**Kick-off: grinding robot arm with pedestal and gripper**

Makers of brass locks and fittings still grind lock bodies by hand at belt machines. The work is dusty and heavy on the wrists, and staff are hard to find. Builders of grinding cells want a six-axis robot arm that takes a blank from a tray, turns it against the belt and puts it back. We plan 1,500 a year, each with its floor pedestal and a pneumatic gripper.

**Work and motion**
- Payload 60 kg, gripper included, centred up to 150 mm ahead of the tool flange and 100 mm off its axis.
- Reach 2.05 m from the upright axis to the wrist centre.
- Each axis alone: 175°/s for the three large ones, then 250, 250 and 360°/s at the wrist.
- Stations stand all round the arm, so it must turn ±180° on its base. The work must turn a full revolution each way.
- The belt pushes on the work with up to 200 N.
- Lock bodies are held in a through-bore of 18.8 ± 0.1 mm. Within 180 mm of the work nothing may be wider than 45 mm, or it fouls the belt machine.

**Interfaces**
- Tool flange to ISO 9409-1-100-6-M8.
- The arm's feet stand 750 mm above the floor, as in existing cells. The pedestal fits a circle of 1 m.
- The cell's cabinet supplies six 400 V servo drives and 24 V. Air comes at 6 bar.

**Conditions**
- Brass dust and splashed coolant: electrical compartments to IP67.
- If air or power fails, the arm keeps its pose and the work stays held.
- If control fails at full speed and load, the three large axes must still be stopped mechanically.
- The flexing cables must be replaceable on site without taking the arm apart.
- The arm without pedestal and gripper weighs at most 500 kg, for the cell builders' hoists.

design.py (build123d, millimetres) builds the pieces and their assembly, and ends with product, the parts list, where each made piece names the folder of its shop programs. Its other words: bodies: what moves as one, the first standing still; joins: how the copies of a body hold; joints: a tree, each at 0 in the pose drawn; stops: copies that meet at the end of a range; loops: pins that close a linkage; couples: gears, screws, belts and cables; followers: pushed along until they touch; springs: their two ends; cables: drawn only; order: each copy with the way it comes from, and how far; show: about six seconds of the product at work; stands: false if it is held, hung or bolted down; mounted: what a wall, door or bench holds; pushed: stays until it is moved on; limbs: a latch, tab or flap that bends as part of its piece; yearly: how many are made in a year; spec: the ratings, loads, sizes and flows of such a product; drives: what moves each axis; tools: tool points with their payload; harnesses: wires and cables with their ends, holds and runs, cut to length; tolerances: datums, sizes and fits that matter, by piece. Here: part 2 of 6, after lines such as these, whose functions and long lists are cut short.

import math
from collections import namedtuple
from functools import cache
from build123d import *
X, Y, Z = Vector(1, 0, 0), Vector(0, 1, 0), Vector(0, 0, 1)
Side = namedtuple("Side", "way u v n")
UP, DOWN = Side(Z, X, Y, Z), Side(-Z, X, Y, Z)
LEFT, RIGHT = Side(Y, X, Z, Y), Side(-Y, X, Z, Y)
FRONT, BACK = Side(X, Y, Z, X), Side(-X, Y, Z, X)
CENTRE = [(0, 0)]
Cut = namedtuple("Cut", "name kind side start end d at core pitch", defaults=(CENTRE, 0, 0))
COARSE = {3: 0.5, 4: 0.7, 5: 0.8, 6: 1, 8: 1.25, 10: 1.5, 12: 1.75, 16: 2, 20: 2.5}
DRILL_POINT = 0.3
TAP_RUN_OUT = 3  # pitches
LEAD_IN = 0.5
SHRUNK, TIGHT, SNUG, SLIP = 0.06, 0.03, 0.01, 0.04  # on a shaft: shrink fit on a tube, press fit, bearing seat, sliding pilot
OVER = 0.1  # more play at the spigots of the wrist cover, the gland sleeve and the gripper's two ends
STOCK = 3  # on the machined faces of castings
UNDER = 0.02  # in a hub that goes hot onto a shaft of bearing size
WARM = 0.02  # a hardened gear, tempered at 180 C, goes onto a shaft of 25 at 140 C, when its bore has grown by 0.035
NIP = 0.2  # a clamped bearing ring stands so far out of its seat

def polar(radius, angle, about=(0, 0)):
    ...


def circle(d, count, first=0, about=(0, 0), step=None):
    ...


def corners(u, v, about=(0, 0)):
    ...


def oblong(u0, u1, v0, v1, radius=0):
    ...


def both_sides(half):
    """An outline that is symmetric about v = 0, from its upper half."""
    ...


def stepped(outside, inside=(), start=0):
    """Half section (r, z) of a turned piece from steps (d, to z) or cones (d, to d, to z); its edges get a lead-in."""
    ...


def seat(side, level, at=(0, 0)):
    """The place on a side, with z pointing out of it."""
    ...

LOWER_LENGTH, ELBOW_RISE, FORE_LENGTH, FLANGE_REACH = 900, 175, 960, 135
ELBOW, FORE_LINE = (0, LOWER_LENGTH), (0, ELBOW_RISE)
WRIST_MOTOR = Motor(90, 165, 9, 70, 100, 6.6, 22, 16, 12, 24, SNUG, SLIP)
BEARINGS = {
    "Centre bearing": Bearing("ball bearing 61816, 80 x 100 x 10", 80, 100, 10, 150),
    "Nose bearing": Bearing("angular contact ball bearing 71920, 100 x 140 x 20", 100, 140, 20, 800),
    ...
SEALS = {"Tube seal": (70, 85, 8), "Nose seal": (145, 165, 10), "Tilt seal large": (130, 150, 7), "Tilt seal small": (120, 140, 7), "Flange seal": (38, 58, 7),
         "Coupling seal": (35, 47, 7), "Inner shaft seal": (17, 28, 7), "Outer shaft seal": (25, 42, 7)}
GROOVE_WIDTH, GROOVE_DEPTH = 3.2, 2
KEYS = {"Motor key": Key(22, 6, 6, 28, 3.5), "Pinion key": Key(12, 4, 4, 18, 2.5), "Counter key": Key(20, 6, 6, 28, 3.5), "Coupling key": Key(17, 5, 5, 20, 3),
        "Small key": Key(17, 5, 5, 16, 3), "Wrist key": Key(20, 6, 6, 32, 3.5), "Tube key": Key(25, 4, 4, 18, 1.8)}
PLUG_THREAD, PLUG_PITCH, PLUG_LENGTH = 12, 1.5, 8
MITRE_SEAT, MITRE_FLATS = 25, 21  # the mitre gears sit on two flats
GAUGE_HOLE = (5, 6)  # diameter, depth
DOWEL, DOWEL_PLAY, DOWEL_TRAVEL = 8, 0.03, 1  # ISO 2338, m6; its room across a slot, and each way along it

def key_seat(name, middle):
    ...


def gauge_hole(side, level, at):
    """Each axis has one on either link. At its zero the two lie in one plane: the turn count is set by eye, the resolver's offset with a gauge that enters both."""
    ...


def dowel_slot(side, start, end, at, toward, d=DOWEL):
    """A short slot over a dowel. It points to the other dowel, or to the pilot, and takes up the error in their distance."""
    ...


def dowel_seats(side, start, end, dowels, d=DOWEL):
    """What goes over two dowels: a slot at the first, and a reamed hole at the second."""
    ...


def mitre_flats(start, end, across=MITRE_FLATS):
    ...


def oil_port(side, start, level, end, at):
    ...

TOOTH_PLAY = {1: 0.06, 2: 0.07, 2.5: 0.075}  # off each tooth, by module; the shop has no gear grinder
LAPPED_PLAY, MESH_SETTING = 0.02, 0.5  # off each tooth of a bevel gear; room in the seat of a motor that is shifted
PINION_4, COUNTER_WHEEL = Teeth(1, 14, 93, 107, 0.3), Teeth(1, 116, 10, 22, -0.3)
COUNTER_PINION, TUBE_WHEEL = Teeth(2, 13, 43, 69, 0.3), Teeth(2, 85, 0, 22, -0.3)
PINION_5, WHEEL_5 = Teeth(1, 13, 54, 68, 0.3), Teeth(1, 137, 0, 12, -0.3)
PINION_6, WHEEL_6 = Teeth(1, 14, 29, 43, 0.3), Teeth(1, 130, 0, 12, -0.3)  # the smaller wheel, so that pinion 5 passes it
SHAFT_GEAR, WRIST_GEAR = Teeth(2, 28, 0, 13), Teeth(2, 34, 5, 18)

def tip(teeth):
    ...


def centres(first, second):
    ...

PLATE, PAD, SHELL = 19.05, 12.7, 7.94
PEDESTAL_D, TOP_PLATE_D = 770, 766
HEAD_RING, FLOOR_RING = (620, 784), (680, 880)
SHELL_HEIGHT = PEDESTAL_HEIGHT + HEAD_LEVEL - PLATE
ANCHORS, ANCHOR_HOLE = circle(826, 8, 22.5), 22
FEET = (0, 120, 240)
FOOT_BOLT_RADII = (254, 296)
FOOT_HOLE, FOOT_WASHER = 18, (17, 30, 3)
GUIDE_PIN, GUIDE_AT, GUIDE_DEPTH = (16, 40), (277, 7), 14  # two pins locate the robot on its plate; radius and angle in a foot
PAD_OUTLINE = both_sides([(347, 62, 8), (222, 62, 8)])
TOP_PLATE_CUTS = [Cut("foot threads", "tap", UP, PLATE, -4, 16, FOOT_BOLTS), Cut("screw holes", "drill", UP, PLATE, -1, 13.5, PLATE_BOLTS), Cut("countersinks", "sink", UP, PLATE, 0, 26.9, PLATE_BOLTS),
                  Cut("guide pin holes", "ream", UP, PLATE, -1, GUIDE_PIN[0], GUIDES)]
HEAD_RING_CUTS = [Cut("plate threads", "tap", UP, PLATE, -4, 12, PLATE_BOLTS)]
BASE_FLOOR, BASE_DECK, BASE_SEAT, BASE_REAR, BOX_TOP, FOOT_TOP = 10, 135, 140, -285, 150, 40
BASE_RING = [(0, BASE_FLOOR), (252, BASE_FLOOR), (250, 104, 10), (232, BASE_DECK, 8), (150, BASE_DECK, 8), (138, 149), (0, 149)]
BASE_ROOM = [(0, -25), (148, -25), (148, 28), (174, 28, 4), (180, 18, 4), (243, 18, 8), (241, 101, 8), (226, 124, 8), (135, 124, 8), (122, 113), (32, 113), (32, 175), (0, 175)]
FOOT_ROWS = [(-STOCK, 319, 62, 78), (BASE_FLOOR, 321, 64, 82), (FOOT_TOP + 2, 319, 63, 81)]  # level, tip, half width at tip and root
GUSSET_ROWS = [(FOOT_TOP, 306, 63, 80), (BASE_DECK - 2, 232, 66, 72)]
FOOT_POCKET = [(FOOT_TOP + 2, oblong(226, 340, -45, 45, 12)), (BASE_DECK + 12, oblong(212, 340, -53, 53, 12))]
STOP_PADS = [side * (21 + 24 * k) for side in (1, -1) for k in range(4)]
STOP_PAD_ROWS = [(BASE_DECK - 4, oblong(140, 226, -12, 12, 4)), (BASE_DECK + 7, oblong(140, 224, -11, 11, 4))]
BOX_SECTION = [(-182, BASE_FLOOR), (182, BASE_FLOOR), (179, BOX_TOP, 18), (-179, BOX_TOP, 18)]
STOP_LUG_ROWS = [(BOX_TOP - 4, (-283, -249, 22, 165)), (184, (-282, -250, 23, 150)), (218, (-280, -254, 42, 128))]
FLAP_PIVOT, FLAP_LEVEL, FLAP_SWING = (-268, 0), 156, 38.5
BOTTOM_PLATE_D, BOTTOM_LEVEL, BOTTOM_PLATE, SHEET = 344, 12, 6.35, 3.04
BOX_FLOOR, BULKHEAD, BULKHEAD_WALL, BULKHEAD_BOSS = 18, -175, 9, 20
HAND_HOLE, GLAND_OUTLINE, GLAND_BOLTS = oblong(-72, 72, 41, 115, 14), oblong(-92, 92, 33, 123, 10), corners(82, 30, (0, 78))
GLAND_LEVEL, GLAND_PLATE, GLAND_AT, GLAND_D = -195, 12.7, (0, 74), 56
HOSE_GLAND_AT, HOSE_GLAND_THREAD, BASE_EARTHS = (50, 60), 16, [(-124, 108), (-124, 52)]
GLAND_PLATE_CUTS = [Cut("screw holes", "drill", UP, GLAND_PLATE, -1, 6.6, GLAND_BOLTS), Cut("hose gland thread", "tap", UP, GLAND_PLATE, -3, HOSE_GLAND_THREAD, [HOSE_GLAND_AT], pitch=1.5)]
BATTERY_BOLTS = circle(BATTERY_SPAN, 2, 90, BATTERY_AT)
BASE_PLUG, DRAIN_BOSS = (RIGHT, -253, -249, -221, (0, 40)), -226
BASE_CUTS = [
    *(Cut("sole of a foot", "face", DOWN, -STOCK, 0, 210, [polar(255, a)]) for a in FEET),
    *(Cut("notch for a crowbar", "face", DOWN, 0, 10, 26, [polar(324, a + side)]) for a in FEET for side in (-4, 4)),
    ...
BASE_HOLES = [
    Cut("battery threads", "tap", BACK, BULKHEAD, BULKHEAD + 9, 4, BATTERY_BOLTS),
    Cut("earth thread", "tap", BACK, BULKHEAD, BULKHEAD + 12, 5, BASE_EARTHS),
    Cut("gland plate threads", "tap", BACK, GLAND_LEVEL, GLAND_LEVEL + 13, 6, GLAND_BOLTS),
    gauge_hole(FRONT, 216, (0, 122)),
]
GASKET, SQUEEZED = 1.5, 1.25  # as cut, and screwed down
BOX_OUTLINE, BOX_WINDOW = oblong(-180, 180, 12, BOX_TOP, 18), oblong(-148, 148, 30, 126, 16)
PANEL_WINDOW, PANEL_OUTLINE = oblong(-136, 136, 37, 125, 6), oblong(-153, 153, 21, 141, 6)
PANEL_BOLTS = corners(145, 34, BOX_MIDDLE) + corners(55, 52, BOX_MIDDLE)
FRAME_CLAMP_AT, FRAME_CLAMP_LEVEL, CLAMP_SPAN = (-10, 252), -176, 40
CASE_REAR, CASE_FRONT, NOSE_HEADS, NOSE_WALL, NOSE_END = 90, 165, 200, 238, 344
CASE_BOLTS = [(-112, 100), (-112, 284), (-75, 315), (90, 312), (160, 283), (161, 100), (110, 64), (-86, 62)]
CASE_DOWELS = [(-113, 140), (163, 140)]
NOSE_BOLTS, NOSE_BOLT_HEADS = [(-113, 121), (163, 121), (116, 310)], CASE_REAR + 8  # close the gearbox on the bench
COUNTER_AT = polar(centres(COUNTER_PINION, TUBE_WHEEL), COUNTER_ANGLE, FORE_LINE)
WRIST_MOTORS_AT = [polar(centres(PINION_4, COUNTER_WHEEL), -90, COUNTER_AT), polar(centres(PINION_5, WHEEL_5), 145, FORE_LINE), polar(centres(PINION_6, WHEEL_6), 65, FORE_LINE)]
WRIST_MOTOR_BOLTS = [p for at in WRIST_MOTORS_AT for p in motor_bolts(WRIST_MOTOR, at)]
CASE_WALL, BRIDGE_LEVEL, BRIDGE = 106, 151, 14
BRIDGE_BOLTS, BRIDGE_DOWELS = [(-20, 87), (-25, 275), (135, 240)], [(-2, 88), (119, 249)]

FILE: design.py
GEAR_CASE_CUTS = [
    Cut("motor face", "flat", BACK, CASE_REAR - STOCK, CASE_REAR, 0, [(-132, 39), (182, 336)]),
    Cut("counterbores", "face", BACK, CASE_REAR, NOSE_BOLT_HEADS, 11, NOSE_BOLTS),
    Cut("motor threads", "tap", BACK, CASE_REAR, CASE_REAR + 12.5, 6, WRIST_MOTOR_BOLTS),
    *dowel_seats(BACK, CASE_REAR, CASE_REAR + 11, CASE_DOWELS),
    Cut("nose face", "flat", FRONT, CASE_FRONT + STOCK, CASE_FRONT, 0, [(-132, 39), (182, 336)]),
    Cut("bridge posts", "face", FRONT, BRIDGE_LEVEL + STOCK, BRIDGE_LEVEL, 28, BRIDGE_BOLTS + BRIDGE_DOWELS),
    Cut("motor seats", "bore", FRONT, CASE_WALL + 1, CASE_REAR - 0.5, WRIST_MOTOR.pilot, WRIST_MOTORS_AT[:2]),
    Cut("motor 6 seat", "bore", FRONT, CASE_WALL + 1, CASE_REAR - 0.5, WRIST_MOTOR.pilot + MESH_SETTING, WRIST_MOTORS_AT[2:]),
    Cut("stub boss", "face", FRONT, 113, 110, 52, [FORE_LINE]),
    Cut("stub bearing seat", "bore", FRONT, 110, 94, 35, [FORE_LINE]),
    Cut("relief", "face", FRONT, 94, 93, 27, [FORE_LINE]),
    Cut("screw holes", "drill", FRONT, CASE_FRONT, CASE_REAR - 0.5, 11, CASE_BOLTS),
    Cut("bridge threads", "tap", FRONT, BRIDGE_LEVEL, BRIDGE_LEVEL - 19, 8, BRIDGE_BOLTS),
    Cut("front dowel holes", "ream", FRONT, CASE_FRONT, CASE_FRONT - 10, DOWEL, CASE_DOWELS),
    Cut("bridge dowel holes", "ream", FRONT, BRIDGE_LEVEL, BRIDGE_LEVEL - 10, DOWEL, BRIDGE_DOWELS),
    Cut("nose screw holes", "drill", FRONT, CASE_FRONT, NOSE_BOLT_HEADS - 1, 6.6, NOSE_BOLTS),
]
BRIDGE_CUTS = [
    Cut("hub bearing seat", "bore", UP, BRIDGE, 2, 65, [FORE_LINE]), Cut("hub opening", "face", UP, 2, -0.5, 60, [FORE_LINE]),
    Cut("countershaft bearing seat", "bore", UP, BRIDGE, 4, 35, [COUNTER_AT]), Cut("relief", "face", UP, 4, -0.5, 28, [COUNTER_AT]),
    Cut("steady bearing seat", "bore", UP, BRIDGE, -0.5, 28, WRIST_MOTORS_AT[:1]), Cut("screw holes", "drill", UP, BRIDGE, -0.5, 8.4, BRIDGE_BOLTS),
    Cut("tip bearing seat", "bore", UP, BRIDGE, 2, 26, WRIST_MOTORS_AT[1:2]), Cut("tip opening", "face", UP, 2, -0.5, 22, WRIST_MOTORS_AT[1:2]),
    *dowel_seats(UP, BRIDGE, -0.5, BRIDGE_DOWELS),
]
NOSE_ROWS = [(CASE_FRONT - STOCK, 0), (214, 1.5), (NOSE_WALL, 22)]  # station, inset
NOSE_CONE = [(0, 230), (108, 230), (94, 268, 40), (90, NOSE_END + STOCK), (0, NOSE_END + STOCK)]
NOSE_ROOM = [(0, 200), (57.5, 200), (57.5, 255), (80, 258, 8), (80, 286, 6), (66, 294), (66, 325), (72, 325), (72, 380), (0, 380)]
BRACKET_LEVEL, BRACKET, BRACKET_BOLTS = 242, 7.94, [(-45, 61), (45, 61)]
NOSE_PLUGS = [(122, 128), (30, 294)]
# The two large seats are beyond the boring head and are milled; the second set-up is clocked on the datum bore of the first
NOSE_CUTS = [
    Cut("joint face", "flat", BACK, CASE_FRONT - STOCK, CASE_FRONT, 0, [(-132, 39), (182, 336)]),
    Cut("spindle bearing seat", "seat", BACK, 226, 250, 125 - SNUG, [FORE_LINE], 114),
    Cut("datum bore", "seat", BACK, 250, 257, 119, [FORE_LINE], 114),
    Cut("gear case threads", "tap", BACK, CASE_FRONT, CASE_FRONT + 15, 6, NOSE_BOLTS),
    Cut("countershaft bearing seat", "bore", BACK, 226, 238, 40, [COUNTER_AT]),
    Cut("relief", "face", BACK, 238, 239.5, 30, [COUNTER_AT]),
    *dowel_seats(BACK, CASE_FRONT, CASE_FRONT + 11, CASE_DOWELS),
    Cut("nose end", "face", FRONT, NOSE_END + STOCK, NOSE_END, 186, [FORE_LINE], 140),
    Cut("seal seat", "seat", FRONT, NOSE_END, 334, 165, [FORE_LINE], 140),
    Cut("room for the spindle's flange", "face", FRONT, 334, 322, 150, [FORE_LINE], 128),
    Cut("nose bearing seat", "seat", FRONT, 322, 302, 140 - SNUG, [FORE_LINE], 128),
    Cut("screw pockets", "face", FRONT, NOSE_WALL, NOSE_HEADS, 20, CASE_BOLTS),
    Cut("bracket bosses", "face", FRONT, BRACKET_LEVEL + STOCK, BRACKET_LEVEL, 26, BRACKET_BOLTS),
    Cut("screw holes", "drill", BACK, CASE_FRONT, NOSE_HEADS + 1, 11, CASE_BOLTS),
    Cut("bracket threads", "tap", FRONT, BRACKET_LEVEL, BRACKET_LEVEL - 18, 8, BRACKET_BOLTS),
    *oil_port(FRONT, NOSE_WALL + 1, NOSE_WALL - 1, 222, NOSE_PLUGS),
]
NOSE_HOLES = [gauge_hole(UP, ELBOW_RISE + 91, (328, 0))]
BRACKET_OUTLINE = [(-120, -52, 6), (104, -52, 6), (104, 28, 6), (60, 34, 6), (58, 72, 6), (32, 72, 4), (22, 64, 6), (-22, 64, 6), (-32, 72, 4), (-60, 72, 6), (-66, 52, 6), (-120, 52, 6)]
BRACKET_CLAMP_AT, VALVE_AT = (-106, 0), (22, -12)
VALVE_BOLTS = [(-20, 20), (20, -20)]
VALVE_BODY = (62, 60, 36)
BRACKET_CUTS = [Cut("clamp threads", "tap", UP, BRACKET, -2, 6, [(BRACKET_CLAMP_AT[0], v) for v in (-CLAMP_SPAN, CLAMP_SPAN)]),
                Cut("valve threads", "tap", UP, BRACKET, -2, 5, [(VALVE_AT[0] + u, VALVE_AT[1] + v) for u, v in VALVE_BOLTS])]

# ---------------------------------------------------------------- Gearing of axes 4 to 6 (stations from axis 3)
SHANK = WRIST_MOTOR.socket + SNUG
PINION_STATION = CASE_REAR + WRIST_MOTOR.reach - WRIST_MOTOR.depth
PINION_4_BLANK = stepped([(SHANK, PINION_4.start), (tip(PINION_4), PINION_4.end)])
PINION_5_BLANK = stepped([(SHANK, PINION_5.start - 12), (11.2, PINION_5.start), (tip(PINION_5), PINION_5.end), (11.2, 71), (10 + SNUG, 80)])  # necked for the hob
PINION_6_BLANK = stepped([(SHANK, PINION_6.start), (tip(PINION_6), PINION_6.end)])
PINION_CUTS = [key_seat("Pinion key", WRIST_MOTOR.depth / 2)]
CENTRE_HOLE = [Cut("centre hole", "centre", DOWN, 0, 2.5, 2.9)]
COUNTER_STATION, COUNTER_WHEEL_AT, COUNTER_HUB = 155, 11, 30
COUNTERSHAFT = stepped([(17 + SNUG, 10), (20 + TIGHT, COUNTER_WHEEL_AT + COUNTER_HUB), (22, COUNTER_PINION.start), (tip(COUNTER_PINION), COUNTER_PINION.end), (22, 71), (17 + SNUG, 83)])
COUNTERSHAFT_CUTS = [key_seat("Counter key", COUNTER_WHEEL_AT + COUNTER_HUB / 2)]
COUNTER_WHEEL_BLANK = stepped([(36, COUNTER_WHEEL.start), (tip(COUNTER_WHEEL), COUNTER_WHEEL.end), (36, COUNTER_HUB)], [(20, COUNTER_HUB)])
TUBE_WHEEL_STATION, SPINDLE_STATION, FORE_START, FORE_END = 200, 216, 345, 770
TUBE_WHEEL_BLANK = stepped([(tip(TUBE_WHEEL), 22), (100, 32)], [(47, 7), (43, 16), (90.05, 32)])
TUBE_WHEEL_BOLTS, SPINDLE_BOLTS = circle(70, 8), circle(125, 10, 18)  # the counter wheel's rim lies between two screws of the tube wheel
TUBE_WHEEL_CUTS = [Cut("screw holes", "drill", DOWN, 0, 17, 9, TUBE_WHEEL_BOLTS)]
SPINDLE = stepped([(90 + SNUG, 36), (96, 84), (100 + SNUG, 106), (109, 108), (145, 129), (100 - SLIP, 134)], [(42, 30), (72, 134)])
SPINDLE_CUTS = [Cut("wheel threads", "tap", DOWN, 0, 17, 8, TUBE_WHEEL_BOLTS), Cut("counterbores", "face", DOWN, 108, 117, 14, SPINDLE_BOLTS), Cut("screw holes", "drill", UP, 129, 116, 9, SPINDLE_BOLTS)]
WHEEL_6_STATION, DRIVER_6_STATION, WHEEL_5_STATION, DRIVER_5_STATION = 112, 125, 137, 166
# Each wheel carries and drives the rear end of its shaft by four dowels, which fit reamed holes in both without play.
DRIVE_PIN, DRIVE_PINS = (6, 16), circle(38, 4, 45)
CROSS_PIN, CROSS_PIN_LEVEL, SHAFT_5_STOP = (6, 8), 22, 10  # two pin the outer coupling to its tube; levels in the coupling
WHEEL_5_BLANK = stepped([(tip(WHEEL_5), 12), (54, 16), (50 + SNUG, 28)], [(32, 14), (22, 28)])
WHEEL_6_BLANK = stepped([(15 + SNUG, -2.1), (20, 0), (tip(WHEEL_6), 12)], start=-18)
WHEEL_5_CUTS = [Cut("holes for the driving pins", "ream", UP, 28, 20, DRIVE_PIN[0], DRIVE_PINS)]
WHEEL_6_CUTS = [Cut("holes for the driving pins", "ream", UP, 12, 4.5, DRIVE_PIN[0], DRIVE_PINS)]
DRIVER_5 = stepped([(52, 13), (38, 30), (35, 43), (35, 33, 46)], [(28, 7), (20, SHAFT_5_STOP), (25 + SNUG - SHRUNK, 46)])
DRIVER_6 = stepped([(52, 10), (29, 25)], [(17 - UNDER, 25)])
DRIVER_5_CUTS = [Cut("pin holes", "ream", DOWN, 0, 8, DRIVE_PIN[0], DRIVE_PINS), Cut("cross pin holes", "ream", FRONT, 19, -20, CROSS_PIN[0], [(0, CROSS_PIN_LEVEL)])]
DRIVER_6_CUTS = [Cut("pin holes", "ream", DOWN, 0, 11, DRIVE_PIN[0], DRIVE_PINS)]
GEAR_5_STATION, GEAR_6_STATION, FRONT_BEARING_STATION, GEAR_ROOM_FLOOR = 737, 752, 715, 727
# The drive shafts: ground land, bright stock, ground land. The couplings go on hot and the keyed gears warm, to a shoulder or flush with the shaft's end.
SHAFT_5, SHAFT_5_BORE = [(25 + SNUG, 38), (25.4, 524), (25 + SNUG, 574)], 19.4
SHAFT_6 = [(17 + SNUG, 54), (17.462, 626), (17 + SNUG, 655)]
SHAFT_LEAD = (0.25, 1.5)  # ground on each end: depth, length
SHAFT_5_KEY, SHAFT_6_KEYS = 562, {"Coupling key": 13, "Small key": 636}
SHAFT_5_CUTS = [key_seat("Tube key", SHAFT_5_KEY), Cut("cross pin holes", "ream", FRONT, 13, -13, CROSS_PIN[0], [(0, CROSS_PIN_LEVEL - SHAFT_5_STOP)])]
SHAFT_6_CUTS = [key_seat(*key) for key in SHAFT_6_KEYS.items()]
GEAR_5_BLANK = stepped([(32, -9), (38, 0), (tip(SHAFT_GEAR), 13)], [(25 + SNUG - WARM, 13)], GEAR_ROOM_FLOOR - GEAR_5_STATION)
GEAR_6_BLANK = stepped([(tip(SHAFT_GEAR), 13), (29, 17.5)], [(17, 17.5)])
WRIST_GEAR_HUB, PINION_COLLAR = 38, 31
WRIST_GEAR_BLANK = stepped([(PINION_COLLAR, WRIST_GEAR.start), (tip(WRIST_GEAR), WRIST_GEAR.end), (PINION_COLLAR, WRIST_GEAR_HUB)], [(KEYS["Wrist key"].d, WRIST_GEAR_HUB)])
PINION_OFFSET = centres(SHAFT_GEAR, WRIST_GEAR)
PINION_LINES = [(-PINION_OFFSET, 0), (PINION_OFFSET, 0)]
SHAFT_RETAINER, SHAFT_RETAINER_BOLTS = (41, 72), circle(58, 3)
SHAFT_RETAINER_CUTS = [Cut("screw holes", "drill", UP, SHEET, -1, 4.5, SHAFT_RETAINER_BOLTS), Cut("countersinks", "sink", UP, SHEET, 0, 9, SHAFT_RETAINER_BOLTS)]

# ---------------------------------------------------------------- Forearm
FORE_TUBE = [(0, FORE_START - 5), (87, FORE_START - 5), (87, 354, 6), (61, 388, 30), (56, 680), (56, 700), (0, 700)]
FORE_ROOM = [(0, 310), (46, 310), (46, 378, 10), (53, 400, 20), (49, 670, 10), (40, 698, 6), (18, 698), (18, 730), (0, 730)]
WRIST_JOINT = (105, 84, 58)  # half width, half height, corner
FLARE_ROWS = [(672, 54, 54, 50), (700, 82, 70, 56), (722, *WRIST_JOINT), (FORE_END + 5, *WRIST_JOINT)]
GEAR_ROOM = oblong(-100, 100, -39, 39, 38)
WRIST_BOLTS, WRIST_HEADS = corners(34, 69) + corners(74, 54), 750
WRIST_DOWELS = circle(138, 2, 90)
FOREARM_CUTS = [
    Cut("wrist face", "flat", FRONT, FORE_END + 5, FORE_END, 0, [(-108, -87), (108, 87)]),
    Cut("retainer seat", "face", FRONT, GEAR_ROOM_FLOOR + STOCK, GEAR_ROOM_FLOOR, 74, core=34),
    Cut("room for the end caps", "face", FRONT, GEAR_ROOM_FLOOR + STOCK, GEAR_ROOM_FLOOR - 3, 36, PINION_LINES),
    Cut("shaft bearing seat", "bore", FRONT, GEAR_ROOM_FLOOR, FRONT_BEARING_STATION, 47, core=34),
    Cut("shaft seal seat", "bore", FRONT, FRONT_BEARING_STATION, FRONT_BEARING_STATION - 8, SEALS["Outer shaft seal"][1], core=34),
    Cut("retainer threads", "tap", FRONT, GEAR_ROOM_FLOOR, GEAR_ROOM_FLOOR - 11, 4, SHAFT_RETAINER_BOLTS),
    Cut("wrist screw holes", "drill", FRONT, FORE_END, WRIST_HEADS - 1, 9, WRIST_BOLTS),
    *dowel_seats(FRONT, FORE_END, FORE_END - 11, WRIST_DOWELS),
    Cut("spindle face", "face", BACK, FORE_START - 5, FORE_START, 180, core=88),
    Cut("spindle seat", "bore", BACK, FORE_START, FORE_START + 6, 100, core=88),
    Cut("spindle threads", "tap", BACK, FORE_START, FORE_START + 15, 8, SPINDLE_BOLTS),
    *(Cut("screw pocket", "pocket", side, sign * 86, sign * (abs(v) - 8), 12.7, [(676, u - 13), (WRIST_HEADS, u + 13)])
      for side, sign in ((UP, 1), (DOWN, -1)) for u, v in WRIST_BOLTS if v > 0),
]
FOREARM_HOLES = [gauge_hole(UP, 87, (FORE_START + 6, 0))]

# ---------------------------------------------------------------- Wrist (from the wrist centre; the large cover is at -y)
WRIST_REAR, FORK, COVER_LEVEL, CAP_LEVEL, COVER_SEAT = FORE_END - FORE_LENGTH, 38, -95, 100, 170
WRIST_ROWS = [(WRIST_REAR - 5, -105, 105, 84, 84, 58), (-172, -105, 105, 84, 84, 58), (-110, -96, 91, 88, 79, 30), (0, -90, 80, 97, 72, 10)]  # station, sides, half heights there, corner
LARGE_CHEEK = [(0, COVER_LEVEL - 5), (99, COVER_LEVEL - 5), (101, -62), (100, -FORK + 4), (0, -FORK + 4)]
SMALL_CHEEK = [(0, FORK - 4), (79, FORK - 4), (77, 81, 7), (46, 83, 4), (43, CAP_LEVEL + 2), (0, CAP_LEVEL + 4)]
WRIST_RIBS = [[(-178, 100, 3), (-36, 99, 14)], [(36, 99, 12), (72, 86, 6)]]  # behind the cap and before it: station, crest, half width
COVER_RIB = [(-172, 103, 3), (-104, 101, 5)]  # behind the large cover
FORK_GAP = both_sides([(130, 125), (-100, 125), (-100, 60, 8), (-84, 42, 8)])
SCOOP = [(-70, 135), (-68, 92, 20), (-52, 72, 20), (-25, 56, 20), (25, 56, 20), (52, 72, 20), (68, 92, 20), (70, 135)]
WRIST_ROOM = [(0, -130), (82, -130), (82, -49), (72, -49), (72, 0), (66, 0), (66, 73, 5), (34, 73), (32, 68), (20, 68), (20, 135), (0, 135)]
WRIST_COVER_BOLTS, WRIST_LID_BOLTS, RETAINER_BOLTS = circle(184, 8, 22.5), circle(136, 6), corners(32, 18)
# Each bevel pinion runs in two taper roller bearings, back to back. An end screw clamps gear, cones and a ground spacer on the shaft's collar; the retainer holds the cups
# and their spacer. At the rated torque the turn pinion's shaft bears 95 MPa, slopes 1.6 minutes of arc in its bearing, and gives 0.04 at the teeth
PINION_SHOULDER, PINION_PASSAGE, BEVEL_BEARING = -92, 38, BEARINGS["Bevel bearing"]
BEVEL_SPAN, PINION_END = PINION_SHOULDER - WRIST_REAR - 2 * BEVEL_BEARING.width, WRIST_GEAR_HUB - WRIST_REAR - NIP
PINION_THREAD = Cut("end thread", "tap", UP, PINION_END, PINION_END - 17, 8)
WRIST_HOUSING_CUTS = [
    Cut("joint face", "flat", BACK, WRIST_REAR - 5, WRIST_REAR, 0, [(-108, -87), (108, 87)]),
    Cut("room for the tilt pinion's toe", "bore", BACK, WRIST_REAR, -70, 35, PINION_LINES[:1], 30),
    *(Cut("pinion passage", "bore", BACK, WRIST_REAR, end, PINION_PASSAGE, [at], 30) for at, end in zip(PINION_LINES, (-78, -60))),
    Cut("pinion bores", "bore", BACK, WRIST_REAR, PINION_SHOULDER, BEVEL_BEARING.outside, PINION_LINES, 30),
    Cut("pilot bearing seat", "bore", BACK, WRIST_REAR, WRIST_REAR + 10, 35),
    Cut("relief", "face", BACK, WRIST_REAR + 10, WRIST_REAR + 12, 27),
    Cut("joint threads", "tap", BACK, WRIST_REAR, WRIST_REAR + 17, 8, WRIST_BOLTS),
    Cut("dowel holes", "ream", BACK, WRIST_REAR, WRIST_REAR + 10, DOWEL, WRIST_DOWELS),
    Cut("retainer threads", "tap", BACK, WRIST_REAR, WRIST_REAR + 11, 4, RETAINER_BOLTS),
    Cut("cover face", "face", RIGHT, COVER_LEVEL - 5, COVER_LEVEL, 204, core=154),
    Cut("cover seat", "seat", RIGHT, COVER_LEVEL, -46, COVER_SEAT, core=140),
    Cut("large seal seat", "seat", RIGHT, -46, -FORK + 1, 150, core=140),
    Cut("small seal seat", "seat", RIGHT, FORK - 1, FORK + 7, 140, core=128),
    Cut("cover threads", "tap", RIGHT, COVER_LEVEL, COVER_LEVEL + 12, 5, WRIST_COVER_BOLTS),
    *(Cut("recess", "pocket", RIGHT, -106, -85, 12.7, [(-182, 28), corner]) for corner in ((-126, 52), (-156, 76))),
    Cut("cap face", "face", LEFT, CAP_LEVEL + 4, CAP_LEVEL, 92, core=36),
    Cut("cap seat", "bore", LEFT, CAP_LEVEL, 92.6, 72, core=36),
    Cut("crown bearing seat", "bore", LEFT, 92.6, 72, 47, core=36),
]
WRIST_HOUSING_HOLES = [gauge_hole(UP, 78.5, (0, 54)), *(Cut("equipment thread", "tap", RIGHT, y, y + 11, 6, [(x, -35)]) for x, y in ((-155, -103), (-120, -98)))]
RETAINER_OUTLINE, RETAINER_HOLE, RETAINER_MIDDLE = oblong(-90, 90, -26, 26, 25), 40, 37
RETAINER_CUTS = [Cut("screw holes", "drill", UP, SHEET, -1, 4.5, RETAINER_BOLTS), Cut("countersinks", "sink", UP, SHEET, 0, 9, RETAINER_BOLTS)]
PINION_SPACER = stepped([(PINION_COLLAR, BEVEL_SPAN)], [(BEVEL_BEARING.d + 0.1, BEVEL_SPAN)])

CUP_SPACER = stepped([(BEVEL_BEARING.outside - 0.2, BEVEL_SPAN)], [(40, BEVEL_SPAN)])
TILT_SHOULDER, TILT_CROWN_BACK, TILT_END, TILT_FLAT = -73, COVER_LEVEL + 7, COVER_LEVEL - 12, 55
TILT_BODY = stepped([(80 + SNUG, TILT_END + BEARINGS["Tilt bearing"].width), (84 - SLIP, TILT_SHOULDER), (110, -45), (130, -36), (148, 36), (120, 45)],
                    [(36, -84.2), (47, -43), (80, -38), (80, 104, -18), (104, 38), (104, 114, 43), (114, 45)], TILT_END + NIP)
TILT_PLUG = (BACK, -74, -71, -49, (0, 0))
TILT_CROWN_BOLTS, TILT_DISC_BOLTS, NECK_BOLTS = circle(97, 10, 18), circle(68, 8, 22.5), corners(*polar(50, 60))
TILT_BODY_CUTS = [  # z is axis 5
    Cut("crown threads", "tap", DOWN, TILT_SHOULDER, TILT_SHOULDER + 13, 6, TILT_CROWN_BOLTS),
    Cut("clamp disc threads", "tap", DOWN, TILT_END + NIP, TILT_END + 10, 5, TILT_DISC_BOLTS),
    Cut("neck face", "pocket", FRONT, 75, TILT_FLAT, 19.05, [(-70, -36.5), (70, 36.5)]),
    Cut("neck seat", "bore", FRONT, TILT_FLAT, 30, 66),
    Cut("neck threads", "tap", FRONT, TILT_FLAT, TILT_FLAT - 14, 8, [(v, u) for u, v in NECK_BOLTS]),
    *oil_port(*TILT_PLUG[:4], [TILT_PLUG[4]]),
]
TILT_BODY_HOLES = [gauge_hole(RIGHT, -74, (0, 26))]
TILT_DISC = stepped([(91, 4)], [(20, 4)])
TILT_DISC_CUTS = [Cut("screw holes", "drill", UP, 4, -1, 5.5, TILT_DISC_BOLTS), Cut("countersinks", "sink", UP, 4, 0, 11.2, TILT_DISC_BOLTS)]
WRIST_COVER = stepped([(COVER_SEAT - SLIP - OVER, -4.4), (COVER_SEAT - 2 * GROOVE_DEPTH, -1.2), (COVER_SEAT - SLIP - OVER, 0), (197, 12 - NIP)], [(112, -4), (120, 12 - GROOVE_DEPTH), (120 + 2 * GROOVE_WIDTH, 12 - NIP)], -6)
WRIST_COVER_CUTS = [Cut("screw holes", "drill", UP, 12 - NIP, -1, 5.5, WRIST_COVER_BOLTS), Cut("counterbores", "face", UP, 12 - NIP, 6.5, 10, WRIST_COVER_BOLTS),
                    Cut("lid threads", "tap", UP, 12 - NIP, 2, 5, WRIST_LID_BOLTS)]
# The lid's boss ends in a journal on axis 5, on which the stay of the gripper's air sleeve swings
Bush = namedtuple("Bush", "d outside length flange_d flange")
STAY_BUSH, JOURNAL_PLAY, JOURNAL_END = Bush(20, 23, 11.5, 30, 1.5), 0.1, 25
WRIST_LID = stepped([(152, 5), (152, 146, 8), (40, 12), (STAY_BUSH.d - JOURNAL_PLAY, JOURNAL_END)], [(110, 5), (0, JOURNAL_END)])
WRIST_LID_CUTS = [Cut("screw holes", "drill", UP, 8, -1, 5.5, WRIST_LID_BOLTS), Cut("countersinks", "sink", UP, 8, 0, 11.2, WRIST_LID_BOLTS), Cut("oil plug thread", "tap", UP, JOURNAL_END, 2, PLUG_THREAD, pitch=PLUG_PITCH)]
WRIST_CAP = stepped([(72 + 2 * TIGHT, 7.4), (76, 13)], [(41, 10.5), (0, 13)])
MITRE_BACK, TURN_CROWN_BACK, TURN_CROWN_RIM = 43, 41, 36
# The turn crown drives the cross shaft's head by eight dowels, which fit reamed holes in both without play: 90 MPa at the peak torque.
COUPLING_PIN, PINS_CROSS, CROSS_HEAD = (8, 16), circle(38, 8), TURN_CROWN_BACK - 0.5
CROSS_SHAFT = stepped([(20 + SNUG, -MITRE_BACK + 0.5), (MITRE_SEAT + TIGHT, 20), (40, 25), (40, 60, 37), (60, CROSS_HEAD)], [(0, 37.5), (25, CROSS_HEAD)], -84)
CROSS_SHAFT_CUTS = [Cut("end thread", "tap", DOWN, -84, -67, 8), Cut("pin holes", "ream", UP, CROSS_HEAD, CROSS_HEAD - COUPLING_PIN[1] / 2, COUPLING_PIN[0], PINS_CROSS), *mitre_flats(-44, -21)]
CROWN_SPINDLE = stepped([(24, TURN_CROWN_BACK), (20 + SNUG, 92.4)], start=38)
CROWN_SPINDLE_CUTS = [Cut("end thread", "tap", UP, 92.4, 75, 8)]
# The lock nut clamps the cones of the two flange bearings on a spacer, whose ground length sets their preload
NECK_HEADS, FLANGE_BEARINGS, LOCK_THREAD = 63, (52, 83), 28
SPACER_LEVEL = FLANGE_BEARINGS[0] + BEARINGS["Flange bearing"].width
SPACER_LENGTH = FLANGE_BEARINGS[1] - SPACER_LEVEL
CONE_SPACER = stepped([(37, SPACER_LENGTH)], [(30.1, SPACER_LENGTH)])
LOCK_NUT = stepped([(37, 42, 1.5), (42, 7)], [(LOCK_THREAD, 7)])
NECK = stepped([(66 - SLIP, TILT_FLAT), (114, NECK_HEADS), (68, 108)], [(55, SPACER_LEVEL), (48, FLANGE_BEARINGS[1]), (55, 101), (58, 108)], 47)
NECK_CUTS = [Cut("screw holes", "drill", UP, NECK_HEADS, TILT_FLAT - 1, 9, NECK_BOLTS), gauge_hole(RIGHT, -34, (0, 78)),
             *(Cut("flat", "pocket", UP, NECK_HEADS, TILT_FLAT - 0.5, 19.05, [(u, -58), (u + 25, 58)]) for u in (-60, 35)),
             *(Cut("end flat", "pocket", UP, NECK_HEADS, TILT_FLAT - 0.5, 19.05, [(-40, v), (40, v + 22)]) for v in (-74, 52))]
# The flange's mitre gear meets a ground 1:10 taper 0.6 before the shoulder. A screw through the stem draws it home with 31 of its 46 kN, so the shoulder sets the mesh,
# and the taper, 0.06 tight, presses with 165 MPa and passes 275 Nm by itself. The flats only clock the gear. Levels from the wrist centre
TAPER, TAPER_ENDS, TAPER_FLATS, DRAW_UP, DRAW_HEAD = (24, 25.9), (25, 44), 23, 0.6, 115
# Tool flange to ISO 9409-1-100-6-M8: pilot 63 H7, bolt circle 100, dowel 8 H7
TOOL_FLANGE = stepped([(*TAPER, TAPER_ENDS[1] - FLANGE_REACH), (LOCK_THREAD, -84), (26, -81), (30 + SNUG, -35), (38, -25), (80, 86, -15), (125, 0)],
                      [(0, DRAW_HEAD - FLANGE_REACH), (17, -7), (63, 0)], TAPER_ENDS[0] - FLANGE_REACH)
FLANGE_BOLTS, FLANGE_DOWEL = circle(100, 6), [(0, 50)]  # as the flange is turned, a key reaches each of the neck's screws through the dowel hole
TOOL_FLANGE_CUTS = [Cut("tool threads", "tap", UP, 0, -18, 8, FLANGE_BOLTS), Cut("dowel hole", "ream", UP, 0, -16, 8, FLANGE_DOWEL), gauge_hole(RIGHT, -62.5, (0, -7.5)),
                    Cut("draw screw hole", "drill", UP, DRAW_HEAD - FLANGE_REACH, TAPER_ENDS[0] - FLANGE_REACH - 1, 10.5), *mitre_flats(-116, TAPER_ENDS[1] - FLANGE_REACH, TAPER_FLATS)]

# ---------------------------------------------------------------- Gripper (levels from the tool flange)
# The spring draws the cone into the mandrel with 3 kN, so the work stays held when air or power fails; 3.2 bar under the piston lets it go.
# It is drawn let go. The cone meets the mandrel after 1 mm and spreads it by 0.6 in the rest; then the piston lands on the barrel's floor.
GRIP_STROKE, BARREL_FLOOR, AIR_PORT_LEVEL, PISTON_TOP, SPRING_LEVEL = 2.5, 27, 58, 76, 46
FINGER_ROOT, FINGER_TIP, FINGERS, MANDREL_THREAD = 388, 436, corners(1, 1), 18
TIE_RODS, HOLDER_BOLTS, QUILL_SEAT = circle(130, 6, 30), circle(90, 4, 45), 28
# The body is a rotary union on axis 6. The hose ends on a sleeve that does not turn; the barrel turns inside it, in two ball bearings,
# and takes its air from a ring groove between two rotary seals. Adapter and cap hold the inner rings by their shoulders.
BODY_D, BARREL_START, BARREL_END, UNION_BEARING = 158, 18, 80, BEARINGS["Union bearing"]
BARREL_D, RING_SHOULDER, RING_RELIEF, RING_SEAT, RIM_GAP, UNION_GAP = UNION_BEARING.d + SNUG, 143.5, 148.5, 6.5, 1, 0.3
UNION_BORE, UNION_SEAL, AIR_GROOVE, SEAL_SPAN = UNION_BEARING.d + 2 * UNION_GAP, (UNION_BEARING.d, 147.2, 3.2), (144, 11), 18
UNION_BEARING_LEVELS = (BARREL_START, BARREL_END - UNION_BEARING.width)
UNION_SEAL_LEVELS = [AIR_PORT_LEVEL + (side * SEAL_SPAN - UNION_SEAL[2]) / 2 for side in (-1, 1)]
ADAPTER = stepped([(63 - SLIP, 0), (140, BODY_D, 6), (BODY_D, BARREL_START - RIM_GAP), (RING_SHOULDER, BARREL_START), (120 - SLIP - OVER, 21)], [(42, 21)], -5)
ADAPTER_HEADS = 10  # the floor of its counterbores; the one over the dowel lets a short cutter reach the slot
ADAPTER_CUTS = [Cut("screw holes", "drill", UP, 21, -1, 9, FLANGE_BOLTS), Cut("counterbores", "face", UP, 21, ADAPTER_HEADS, 14, FLANGE_BOLTS + FLANGE_DOWEL),
                Cut("tie screw threads", "tap", UP, BARREL_START, -3, 6, TIE_RODS), dowel_slot(UP, ADAPTER_HEADS, -0.5, *FLANGE_DOWEL, *CENTRE)]
BARREL = stepped([(BARREL_D, BARREL_END - 1.5), (BARREL_D, BARREL_D - 1, BARREL_END)], [(120, 21.2), (0, BARREL_FLOOR), (120, BARREL_END)], BARREL_START)  # the cone leads the seals on
AIR_PORT = [(0, AIR_PORT_LEVEL)]
BARREL_CUTS = [Cut("tie screw holes", "drill", UP, BARREL_END, BARREL_START - 0.5, 6.6, TIE_RODS), Cut("air hole", "drill", FRONT, 70, 57, 6, AIR_PORT), Cut("countersink", "sink", FRONT, 70, 57, 8, AIR_PORT)]
AIR_SLEEVE = stepped([(BODY_D, BARREL_END)], [(UNION_BEARING.outside, BARREL_START + RING_SEAT), (RING_RELIEF, BARREL_START + RING_SEAT + 0.5), (UNION_BORE, BARREL_END - RING_SEAT - 0.5),
                                              (RING_RELIEF, BARREL_END - RING_SEAT), (UNION_BEARING.outside, BARREL_END)], BARREL_START)
AIR_SLEEVE_GROOVES = [(AIR_GROOVE[0], AIR_PORT_LEVEL - AIR_GROOVE[1] / 2, AIR_PORT_LEVEL + AIR_GROOVE[1] / 2), *((UNION_SEAL[1], level, level + UNION_SEAL[2]) for level in UNION_SEAL_LEVELS)]
# A cranked stay runs from the sleeve, behind the wrist's large cheek, to an eye on axis 5: the sleeve tilts with the gripper, but cannot turn with it
UNION_FLAT, FITTING_THREAD, STAY_BOLTS = 78, 6, corners(8, 5, (0, 37))
STAY_WIDTH, STAY_SHEET, STAY_BEND, STAY_FOOT, STAY_KNEE, STAY_RISE, STAY_ANGLE = 36, 4.76, 5, 51, 25, 44, 30
AIR_SLEEVE_CUTS = [Cut("port seat", "face", FRONT, 80, UNION_FLAT, 20, AIR_PORT), Cut("air port", "tap", FRONT, UNION_FLAT, 69, 10, AIR_PORT, pitch=1),
                   Cut("stay seat", "flat", BACK, -80, -UNION_FLAT, 0, [(-24, STAY_KNEE - 3), (24, STAY_FOOT + 1)]), Cut("stay threads", "tap", BACK, -UNION_FLAT, -68, 5, STAY_BOLTS)]
STAY_HOLES, STAY_EYE = [(across, -level) for across, level in STAY_BOLTS], (0, FLANGE_REACH)  # on the stay, y runs from the tool flange toward the wrist
STAY_CUTS = [Cut("screw holes", "drill", UP, STAY_SHEET, -1, 5.5, STAY_HOLES), Cut("bush seat", "ream", UP, STAY_RISE + STAY_SHEET, STAY_RISE - 1, STAY_BUSH.outside, [STAY_EYE])]
PISTON = stepped([(30, 38), (84, 65), (119.9, 68.9), (116, 72.1), (119.9, PISTON_TOP)], [(0, SPRING_LEVEL), (72, PISTON_TOP)], BARREL_FLOOR + GRIP_STROKE)
PISTON_CUTS = [Cut("rod thread", "tap", DOWN, BARREL_FLOOR + GRIP_STROKE, SPRING_LEVEL + 3, 8)]
SPRING = dict(wire=10, outer=70, active_coils=2, free_length=71, fitted_length=56)
CYLINDER_CAP = stepped([(120 - SLIP - OVER, BARREL_END), (RING_SHOULDER, BARREL_END + RIM_GAP), (166, 105)], [(72, 105)], PISTON_TOP)
CYLINDER_CAP_CUTS = [Cut("tie screw holes", "drill", UP, 105, 79, 6.6, TIE_RODS), Cut("counterbores", "face", UP, 105, 91, 11, TIE_RODS), Cut("holder threads", "tap", UP, 105, 90, 8, HOLDER_BOLTS)]
NOSE_HOLDER = stepped([(72 - SLIP, 105), (108, 127), (72, 176)], [(11.8, 138), (QUILL_SEAT, 176)], SPRING_LEVEL + SPRING["fitted_length"])
QUILL_SCREW, QUILL_SCREW_AT, HOLDER_FLAT = (8, 16), (0, 150), -34
NOSE_HOLDER_CUTS = [Cut("screw holes", "drill", UP, 127, 104, 9, HOLDER_BOLTS), Cut("counterbores", "face", UP, 127, 118, 14, HOLDER_BOLTS),
                    *(Cut("spanner notch", "pocket", UP, 127, 104.5, 9.525, [(u, -10), (u + 16, 10)]) for u in (-62, 46)),
                    Cut("set screw seat", "face", RIGHT, HOLDER_FLAT - 2.5, HOLDER_FLAT, 18, [QUILL_SCREW_AT]), Cut("set screw thread", "tap", RIGHT, HOLDER_FLAT, -11, QUILL_SCREW[0], [QUILL_SCREW_AT])]
QUILL = stepped([(QUILL_SEAT + TIGHT, 176), (37, 289), (27, 375)], [(11, 375)], 139)
QUILL_CUTS = [Cut("mandrel thread", "tap", UP, 375, 351, MANDREL_THREAD, pitch=1.5)]
MANDREL = stepped([(MANDREL_THREAD, 371), (15.7, 375), (22, 392), (18.5, FINGER_TIP)], [(11.8, 430.5), (11.8, 14, FINGER_TIP)], 354)
MANDREL_CUTS = [Cut("slit", "slit", side, 0.5, -0.5, 125, [(0, FINGER_TIP + 4), (0, FINGER_ROOT)]) for side in (FRONT, LEFT)]
DRAW_CONE = stepped([(11.4, 430.5), (11.4, 14, 437), (14, 462), (14, 7, 470)], start=406)
DRAW_CONE_CUTS = [Cut("rod thread", "tap", DOWN, 406, 422, 8)]
DRAW_ROD = (8, 30, 420)  # its thread swings by 42 MPa about its mean, and bears 54
FITTING_LENGTH = 26


# ================================================================ Features
def path(outline):
    """An outline's corners worked out: (start, middle or None, end) each. A third value rounds a corner, a negative one chamfers it."""
    out = []
    for a, b, c in zip([outline[-1], *outline], outline, [*outline[1:], outline[0]]):
        corner, size = Vector(*b[:2]), b[2] if b[2:] else 0
        back, on = (Vector(*a[:2]) - corner).normalized(), (Vector(*c[:2]) - corner).normalized()
        half = math.acos(max(-1, min(1, back.dot(on)))) / 2
        leg = size / math.tan(half) if size > 0 else -size
        middle = corner + (back + on).normalized() * (size / math.sin(half) - size) if size > 0 else None
        out.append((corner + back * leg, middle, corner + on * leg))
    return out


def drawn(outline, origin, u, v):
    place, turns, edges = lambda p: origin + u * p.X + v * p.Y, path(outline), []
    for (start, middle, end), (following, _, _) in zip(turns, [*turns[1:], turns[0]]):
        if middle is not None:
            edges.append(Edge.make_three_point_arc(place(start), place(middle), place(end)))
        elif (end - start).length > 1e-6:
            edges.append(Edge.make_line(place(start), place(end)))
        if (following - end).length > 1e-6:
            edges.append(Edge.make_line(place(end), place(following)))
    return Face(Wire(edges))


def sketch(side, level, outline):
    return drawn(outline, side.n * level, side.u, side.v)


def turned(profile, side=UP, at=(0, 0), mode=Mode.ADD):
    """Revolves a half section (radius, level) about an axis that is square to the side."""
    origin = side.u * at[0] + side.v * at[1]
    revolve(drawn(profile, origin, side.u, side.n), Axis(origin, side.n), mode=mode)


def prism(side, start, end, outline, mode=Mode.ADD):
    extrude(sketch(side, start, outline), end - start, dir=side.n, mode=mode)


def lofted(side, rows, ruled=True, mode=Mode.ADD):
    loft([sketch(side, level, outline) for level, outline in rows], ruled=ruled, mode=mode)


def rounds(side, start, end, d, places=CENTRE, draft=0, mode=Mode.ADD):
    """Round bosses, or plain holes, from one level to another; with draft they narrow toward the end."""
    length, way = abs(end - start), side.n * math.copysign(1, end - start)
    with Locations(*[seat(side._replace(way=way), start, at) for at in places]):
        if draft:
            Cone(d / 2, d / 2 - length * math.tan(math.radians(draft)), length, align=(Align.CENTER, Align.CENTER, Align.MIN), mode=mode)
        else:
            Cylinder(d / 2, length, align=(Align.CENTER, Align.CENTER, Align.MIN), mode=mode)


def holes(side, start, end, d, places=CENTRE):
    rounds(side, start, end, d, places, mode=Mode.SUBTRACT)


def ring(bore, d, start, end, mode=Mode.ADD):
    turned(oblong(bore / 2, d / 2, start, end), mode=mode)


def pilot_hole(cut):
    """Diameter and depth of the drilled hole that a cut starts from."""
    depth, pitch = abs(cut.end - cut.start), cut.pitch or COARSE.get(cut.d)
    if cut.kind == "tap":
        return round(cut.d - pitch + 0.01, 1), depth + TAP_RUN_OUT * pitch
    if cut.kind == "ream":
        return cut.d - (0.2 if cut.d <= 13 else 0.5), depth + (1 if cut.d > GAUGE_HOLE[0] else 0)
    return cut.d, depth


def machined(cuts):
    for cut in cuts:
        r, depth = cut.d / 2, abs(cut.end - cut.start)
        if cut.kind in ("flat", "pocket", "slot"):
            (u0, v0), (u1, v1) = cut.at
            grow = r * (cut.kind == "slot")
            prism(cut.side, cut.start, cut.end, oblong(u0 - grow, u1 + grow, v0 - grow, v1 + grow, r), Mode.SUBTRACT)
            continue
        if cut.kind == "fitted slot":
            first, second = (seat(cut.side, cut.start, at).position for at in cut.at)
            with BuildSketch(Plane((first + second) / 2, second - first, cut.side.way), mode=Mode.PRIVATE) as slot:
                SlotCenterToCenter(math.dist(*cut.at), cut.d)
            extrude(slot.sketch, depth, dir=-cut.side.way, mode=Mode.SUBTRACT)
            continue
        if cut.kind == "slit":
            prism(cut.side, cut.start, cut.end, oblong(-r, r, *sorted(v for _, v in cut.at)), Mode.SUBTRACT)
            continue
        if cut.kind in ("sink", "centre"):
            profile = [(r, 0), (0, -r if cut.kind == "sink" else -depth)]
        elif cut.kind == "face":
            profile = [(r, 0), (r, -depth), (0, -depth)]
        elif cut.kind in ("seat", "bore", "pilot"):
            profile = [(r + LEAD_IN, 0), (r, -LEAD_IN), (r, -depth), (0, -depth)]
        else:
            d, deep = pilot_hole(cut)
            profile = dict.fromkeys([(r, 0), (r, -depth), (d / 2, -depth), (d / 2, -deep), (0, -deep - DRILL_POINT * d)])
        tool = revolve(drawn([(0, 0), *profile], Vector(), X, Z), Axis.Z, mode=Mode.PRIVATE)
        with Locations(*[seat(cut.side, cut.start, at) for at in cut.at]):
            add(tool, mode=Mode.SUBTRACT)


def flank(module, count, shift, play, radius):
    """Half the angle that an involute tooth of 20 degrees covers at a radius, in degrees."""
    pressure = math.radians(20)
    there = math.acos(min(module * count / 2 * math.cos(pressure) / radius, 1))
    return math.degrees((math.pi / 2 + 2 * shift * math.tan(pressure) - play / module) / count + math.tan(pressure) - pressure - math.tan(there) + there)


def hobbed(teeth):
    """Cuts the gaps of a spur gear into its blank; one tooth points along x."""
    module, count, start, end, shift = teeth
    top, root = tip(teeth) / 2 + 0.05 * module, tip(teeth) / 2 - 2.25 * module
    foot = max(module * count / 2 * math.cos(math.radians(20)), root)
    radii, edges = [foot + (top - foot) * share for share in (0, 0.15, 0.4, 0.7, 1)], []
    point = lambda k, side, radius: Vector(*polar(radius, 360 * k / count + side * flank(module, count, shift, TOOTH_PLAY[module], radius)), start)
    for k in range(count):
        for side in (-1, 1):
            points = [point(k, side, radius) for radius in radii]
            edges.append(Edge.make_spline(points) if count < 20 else Edge.make_three_point_arc(*points[::2]))
            if root < foot:
                edges.append(Edge.make_line(point(k, side, root), points[0]))
        edges += [Edge.make_line(point(k, -1, top), point(k, 1, top)), Edge.make_line(point(k, 1, root), point(k + 1, -1, root))]
    extrude(Face(Wire.make_circle(top + 1, Plane.XY.offset(start)), [Wire(edges)]), end - start, dir=Z, mode=Mode.SUBTRACT)


def keyway(name, start, end):
    d, width, height, _, depth = KEYS[name]
    prism(UP, start, end, oblong(0, d / 2 - depth + height + 0.3, -width / 2, width / 2), Mode.SUBTRACT)


def bevel_rim(gear, back, bore, back_d=0):
    """The toothed body of a straight bevel gear, with its apex at the origin and its back at z = back; one tooth points along x."""
    module, count, mate, width, shift = gear
    cone, length = math.atan2(count, mate), module * math.hypot(count, mate) / 2
    heel = lambda height: (length * math.sin(cone) + height * math.cos(cone), length * math.cos(cone) - height * math.sin(cone))
    toe = lambda height: tuple(c * (1 - width / length) for c in heel(height))
    top, root, virtual = (1 + shift) * module, (shift - 1.25) * module, count / math.cos(cone)
    turned([(bore / 2, toe(root)[1]), toe(root), heel(root), (back_d / 2 or heel(root)[0], back), (bore / 2, back)])
    section = []
    for side, heights in ((1, (root - 0.4, root + 0.7 * module, root + 1.25 * module, root + 1.75 * module, top)), (-1, (top, root + 1.75 * module, root + 1.25 * module, root + 0.7 * module, root - 0.4))):
        for height in heights:
            along, across = polar(module * virtual / 2 + height, side * flank(module, virtual, shift, LAPPED_PLAY, module * virtual / 2 + height))
            radius, level = heel(along - module * virtual / 2)
            section.append(Vector(radius, across, level))
    tooth = loft([Face(Wire.make_polygon([p * share for p in section])) for share in (1 - (width - 0.5) / length, 1 - 0.5 / length)], ruled=True, mode=Mode.PRIVATE)
    with PolarLocations(0, count):
        add(tooth)


def lathe_piece(profile, cuts=(), teeth=None, key=None):
    with BuildPart() as piece:
        turned(profile)
        machined(cuts)
        if key:
            keyway(key, min(p[1] for p in profile), max(p[1] for p in profile))
        if teeth:
            hobbed(teeth)
    return piece.part


def casting(body, cores, cuts):
    with BuildPart() as piece:
        add(body)
        for core in cores:
            add(core, mode=Mode.SUBTRACT)
        machined(cuts)
    return piece.part


def drafted_end(side, station, pull, parting=0):
    """Gives an end face its draft, from the parting to both sides."""
    outward = side.way.dot(side.n)
    back, beyond = station - outward * 250 * math.tan(math.radians(1.1)), station + outward * 20
    prism(Side(side.n.cross(pull), side.n, pull, side.n.cross(pull)), -1000, 1000, [(back, parting - 250), (station, parting), (back, parting + 250), (beyond, parting + 250), (beyond, parting - 250)], Mode.SUBTRACT)


def lug(about, first, last, inner, outer):
    first, last = sorted((first, last))
    return [(*polar(radius, angle, about), 5) for radius, angle in ((inner, first), (outer, first), (outer, last), (inner, last))]


# ================================================================ Pedestal
def make_floor_ring():
    with BuildPart() as piece:
        ring(*FLOOR_RING, 0, PLATE)
        holes(UP, 0, PLATE, ANCHOR_HOLE, ANCHORS)
    return piece.part


def make_pedestal_shell():
    with BuildPart() as piece:
        ring(PEDESTAL_D - 2 * SHELL, PEDESTAL_D, 0, SHELL_HEIGHT)
    return piece.part


def make_head_ring():
    with BuildPart() as piece:
        ring(*HEAD_RING, 0, PLATE)
        machined(HEAD_RING_CUTS)
    return piece.part


def make_top_plate():
    with BuildPart() as piece:
        rounds(UP, 0, PLATE, TOP_PLATE_D)
        machined(TOP_PLATE_CUTS)
    return piece.part


def make_foot_pad():
    with BuildPart() as piece:
        prism(UP, 0, PAD, PAD_OUTLINE)
        holes(UP, 0, PAD, FOOT_HOLE, [(r, 0) for r in FOOT_BOLT_RADII])
        holes(UP, 0, PAD, GUIDE_PIN[0] + 1, [polar(*GUIDE_AT)])
    return piece.part


# ================================================================ Base
@cache
def base_body():
    foot_outline = lambda end, narrow, wide: both_sides([(end, narrow, 8), (190, wide, 4)])
    with BuildPart(mode=Mode.PRIVATE) as foot:
        for rows in (FOOT_ROWS, GUSSET_ROWS):
            lofted(UP, [(level, foot_outline(*sizes)) for level, *sizes in rows])
    with BuildPart(mode=Mode.PRIVATE) as pocket:
        lofted(UP, FOOT_POCKET)
    with BuildPart(mode=Mode.PRIVATE) as pad:
        lofted(UP, STOP_PAD_ROWS)
    with BuildPart() as body:
        prism(FRONT, BASE_REAR - 7, -120, BOX_SECTION)
        prism(LEFT, -200, 200, [(BASE_REAR - 5, 0), (-130, 0), (-160, 160), (BASE_REAR - 2, 160)], Mode.INTERSECT)
        turned(BASE_RING)
        with Locations(*[Rot(0, 0, a) for a in FEET]):
            add(foot.part)
            add(pocket.part, mode=Mode.SUBTRACT)
        with Locations(*[Rot(0, 0, a) for a in STOP_PADS]):
            add(pad.part)
        for side in (1, -1):
            lofted(UP, [(level, oblong(x0, x1, *sorted((side * y0, side * y1)), 6)) for level, (x0, x1, y0, y1) in STOP_LUG_ROWS])
        rounds(UP, BOX_TOP - 2, FLAP_LEVEL + STOCK, 30, [FLAP_PIVOT], 3)
    return body.part


@cache
def base_cores():
    with BuildPart(mode=Mode.PRIVATE) as web:
        prism(UP, 14, 160, oblong(203, 340, -62, 62, 18))
        prism(LEFT, -5, 5, [(115, 130), (115, 108), (185, 40), (210, 40), (210, 130)])
    with BuildPart() as core:
        turned(BASE_ROOM)
        prism(FRONT, BASE_REAR + 26, BULKHEAD, oblong(-171, 171, BOX_FLOOR, BOX_TOP - 10, 12))
        prism(FRONT, BASE_REAR - 45, -200, BOX_WINDOW)
        with Locations(*[Rot(0, 0, a) for a in FEET]):
            add(web.part, mode=Mode.SUBTRACT)
        prism(FRONT, BULKHEAD, BULKHEAD + BULKHEAD_WALL, oblong(-250, 250, 0, BOX_TOP), Mode.SUBTRACT)
        prism(FRONT, GLAND_LEVEL - STOCK, BULKHEAD, oblong(-96, 96, 0, BOX_TOP), Mode.SUBTRACT)
        holes(FRONT, BULKHEAD, BULKHEAD + BULKHEAD_BOSS, 13, BASE_EARTHS + BATTERY_BOLTS)
        prism(FRONT, GLAND_LEVEL - STOCK - 1, BULKHEAD + BULKHEAD_WALL + 1, HAND_HOLE)
        holes(LEFT, -250, DRAIN_BOSS, 24, [BASE_PLUG[4]])
    return [core.part]


def make_base():
    return casting(base_body(), base_cores(), BASE_CUTS + BASE_HOLES)


def make_plate_gasket():
    with BuildPart() as piece:
        prism(UP, 0, GASKET, PANEL_OUTLINE)
        prism(UP, 0, GASKET, PANEL_WINDOW, Mode.SUBTRACT)
        holes(UP, 0, GASKET, 5.5, PANEL_BOLTS)
    return piece.part


def make_gland_gasket():
    with BuildPart() as piece:
        prism(UP, 0, GASKET, GLAND_OUTLINE)
        prism(UP, 0, GASKET, HAND_HOLE, Mode.SUBTRACT)
        holes(UP, 0, GASKET, 6.6, GLAND_BOLTS)
    return piece.part


def make_gland_plate():
    with BuildPart() as piece:
        prism(UP, 0, GLAND_PLATE, GLAND_OUTLINE)
        holes(UP, 0, GLAND_PLATE, GLAND_D, [GLAND_AT])
        machined(GLAND_PLATE_CUTS)
    return piece.part
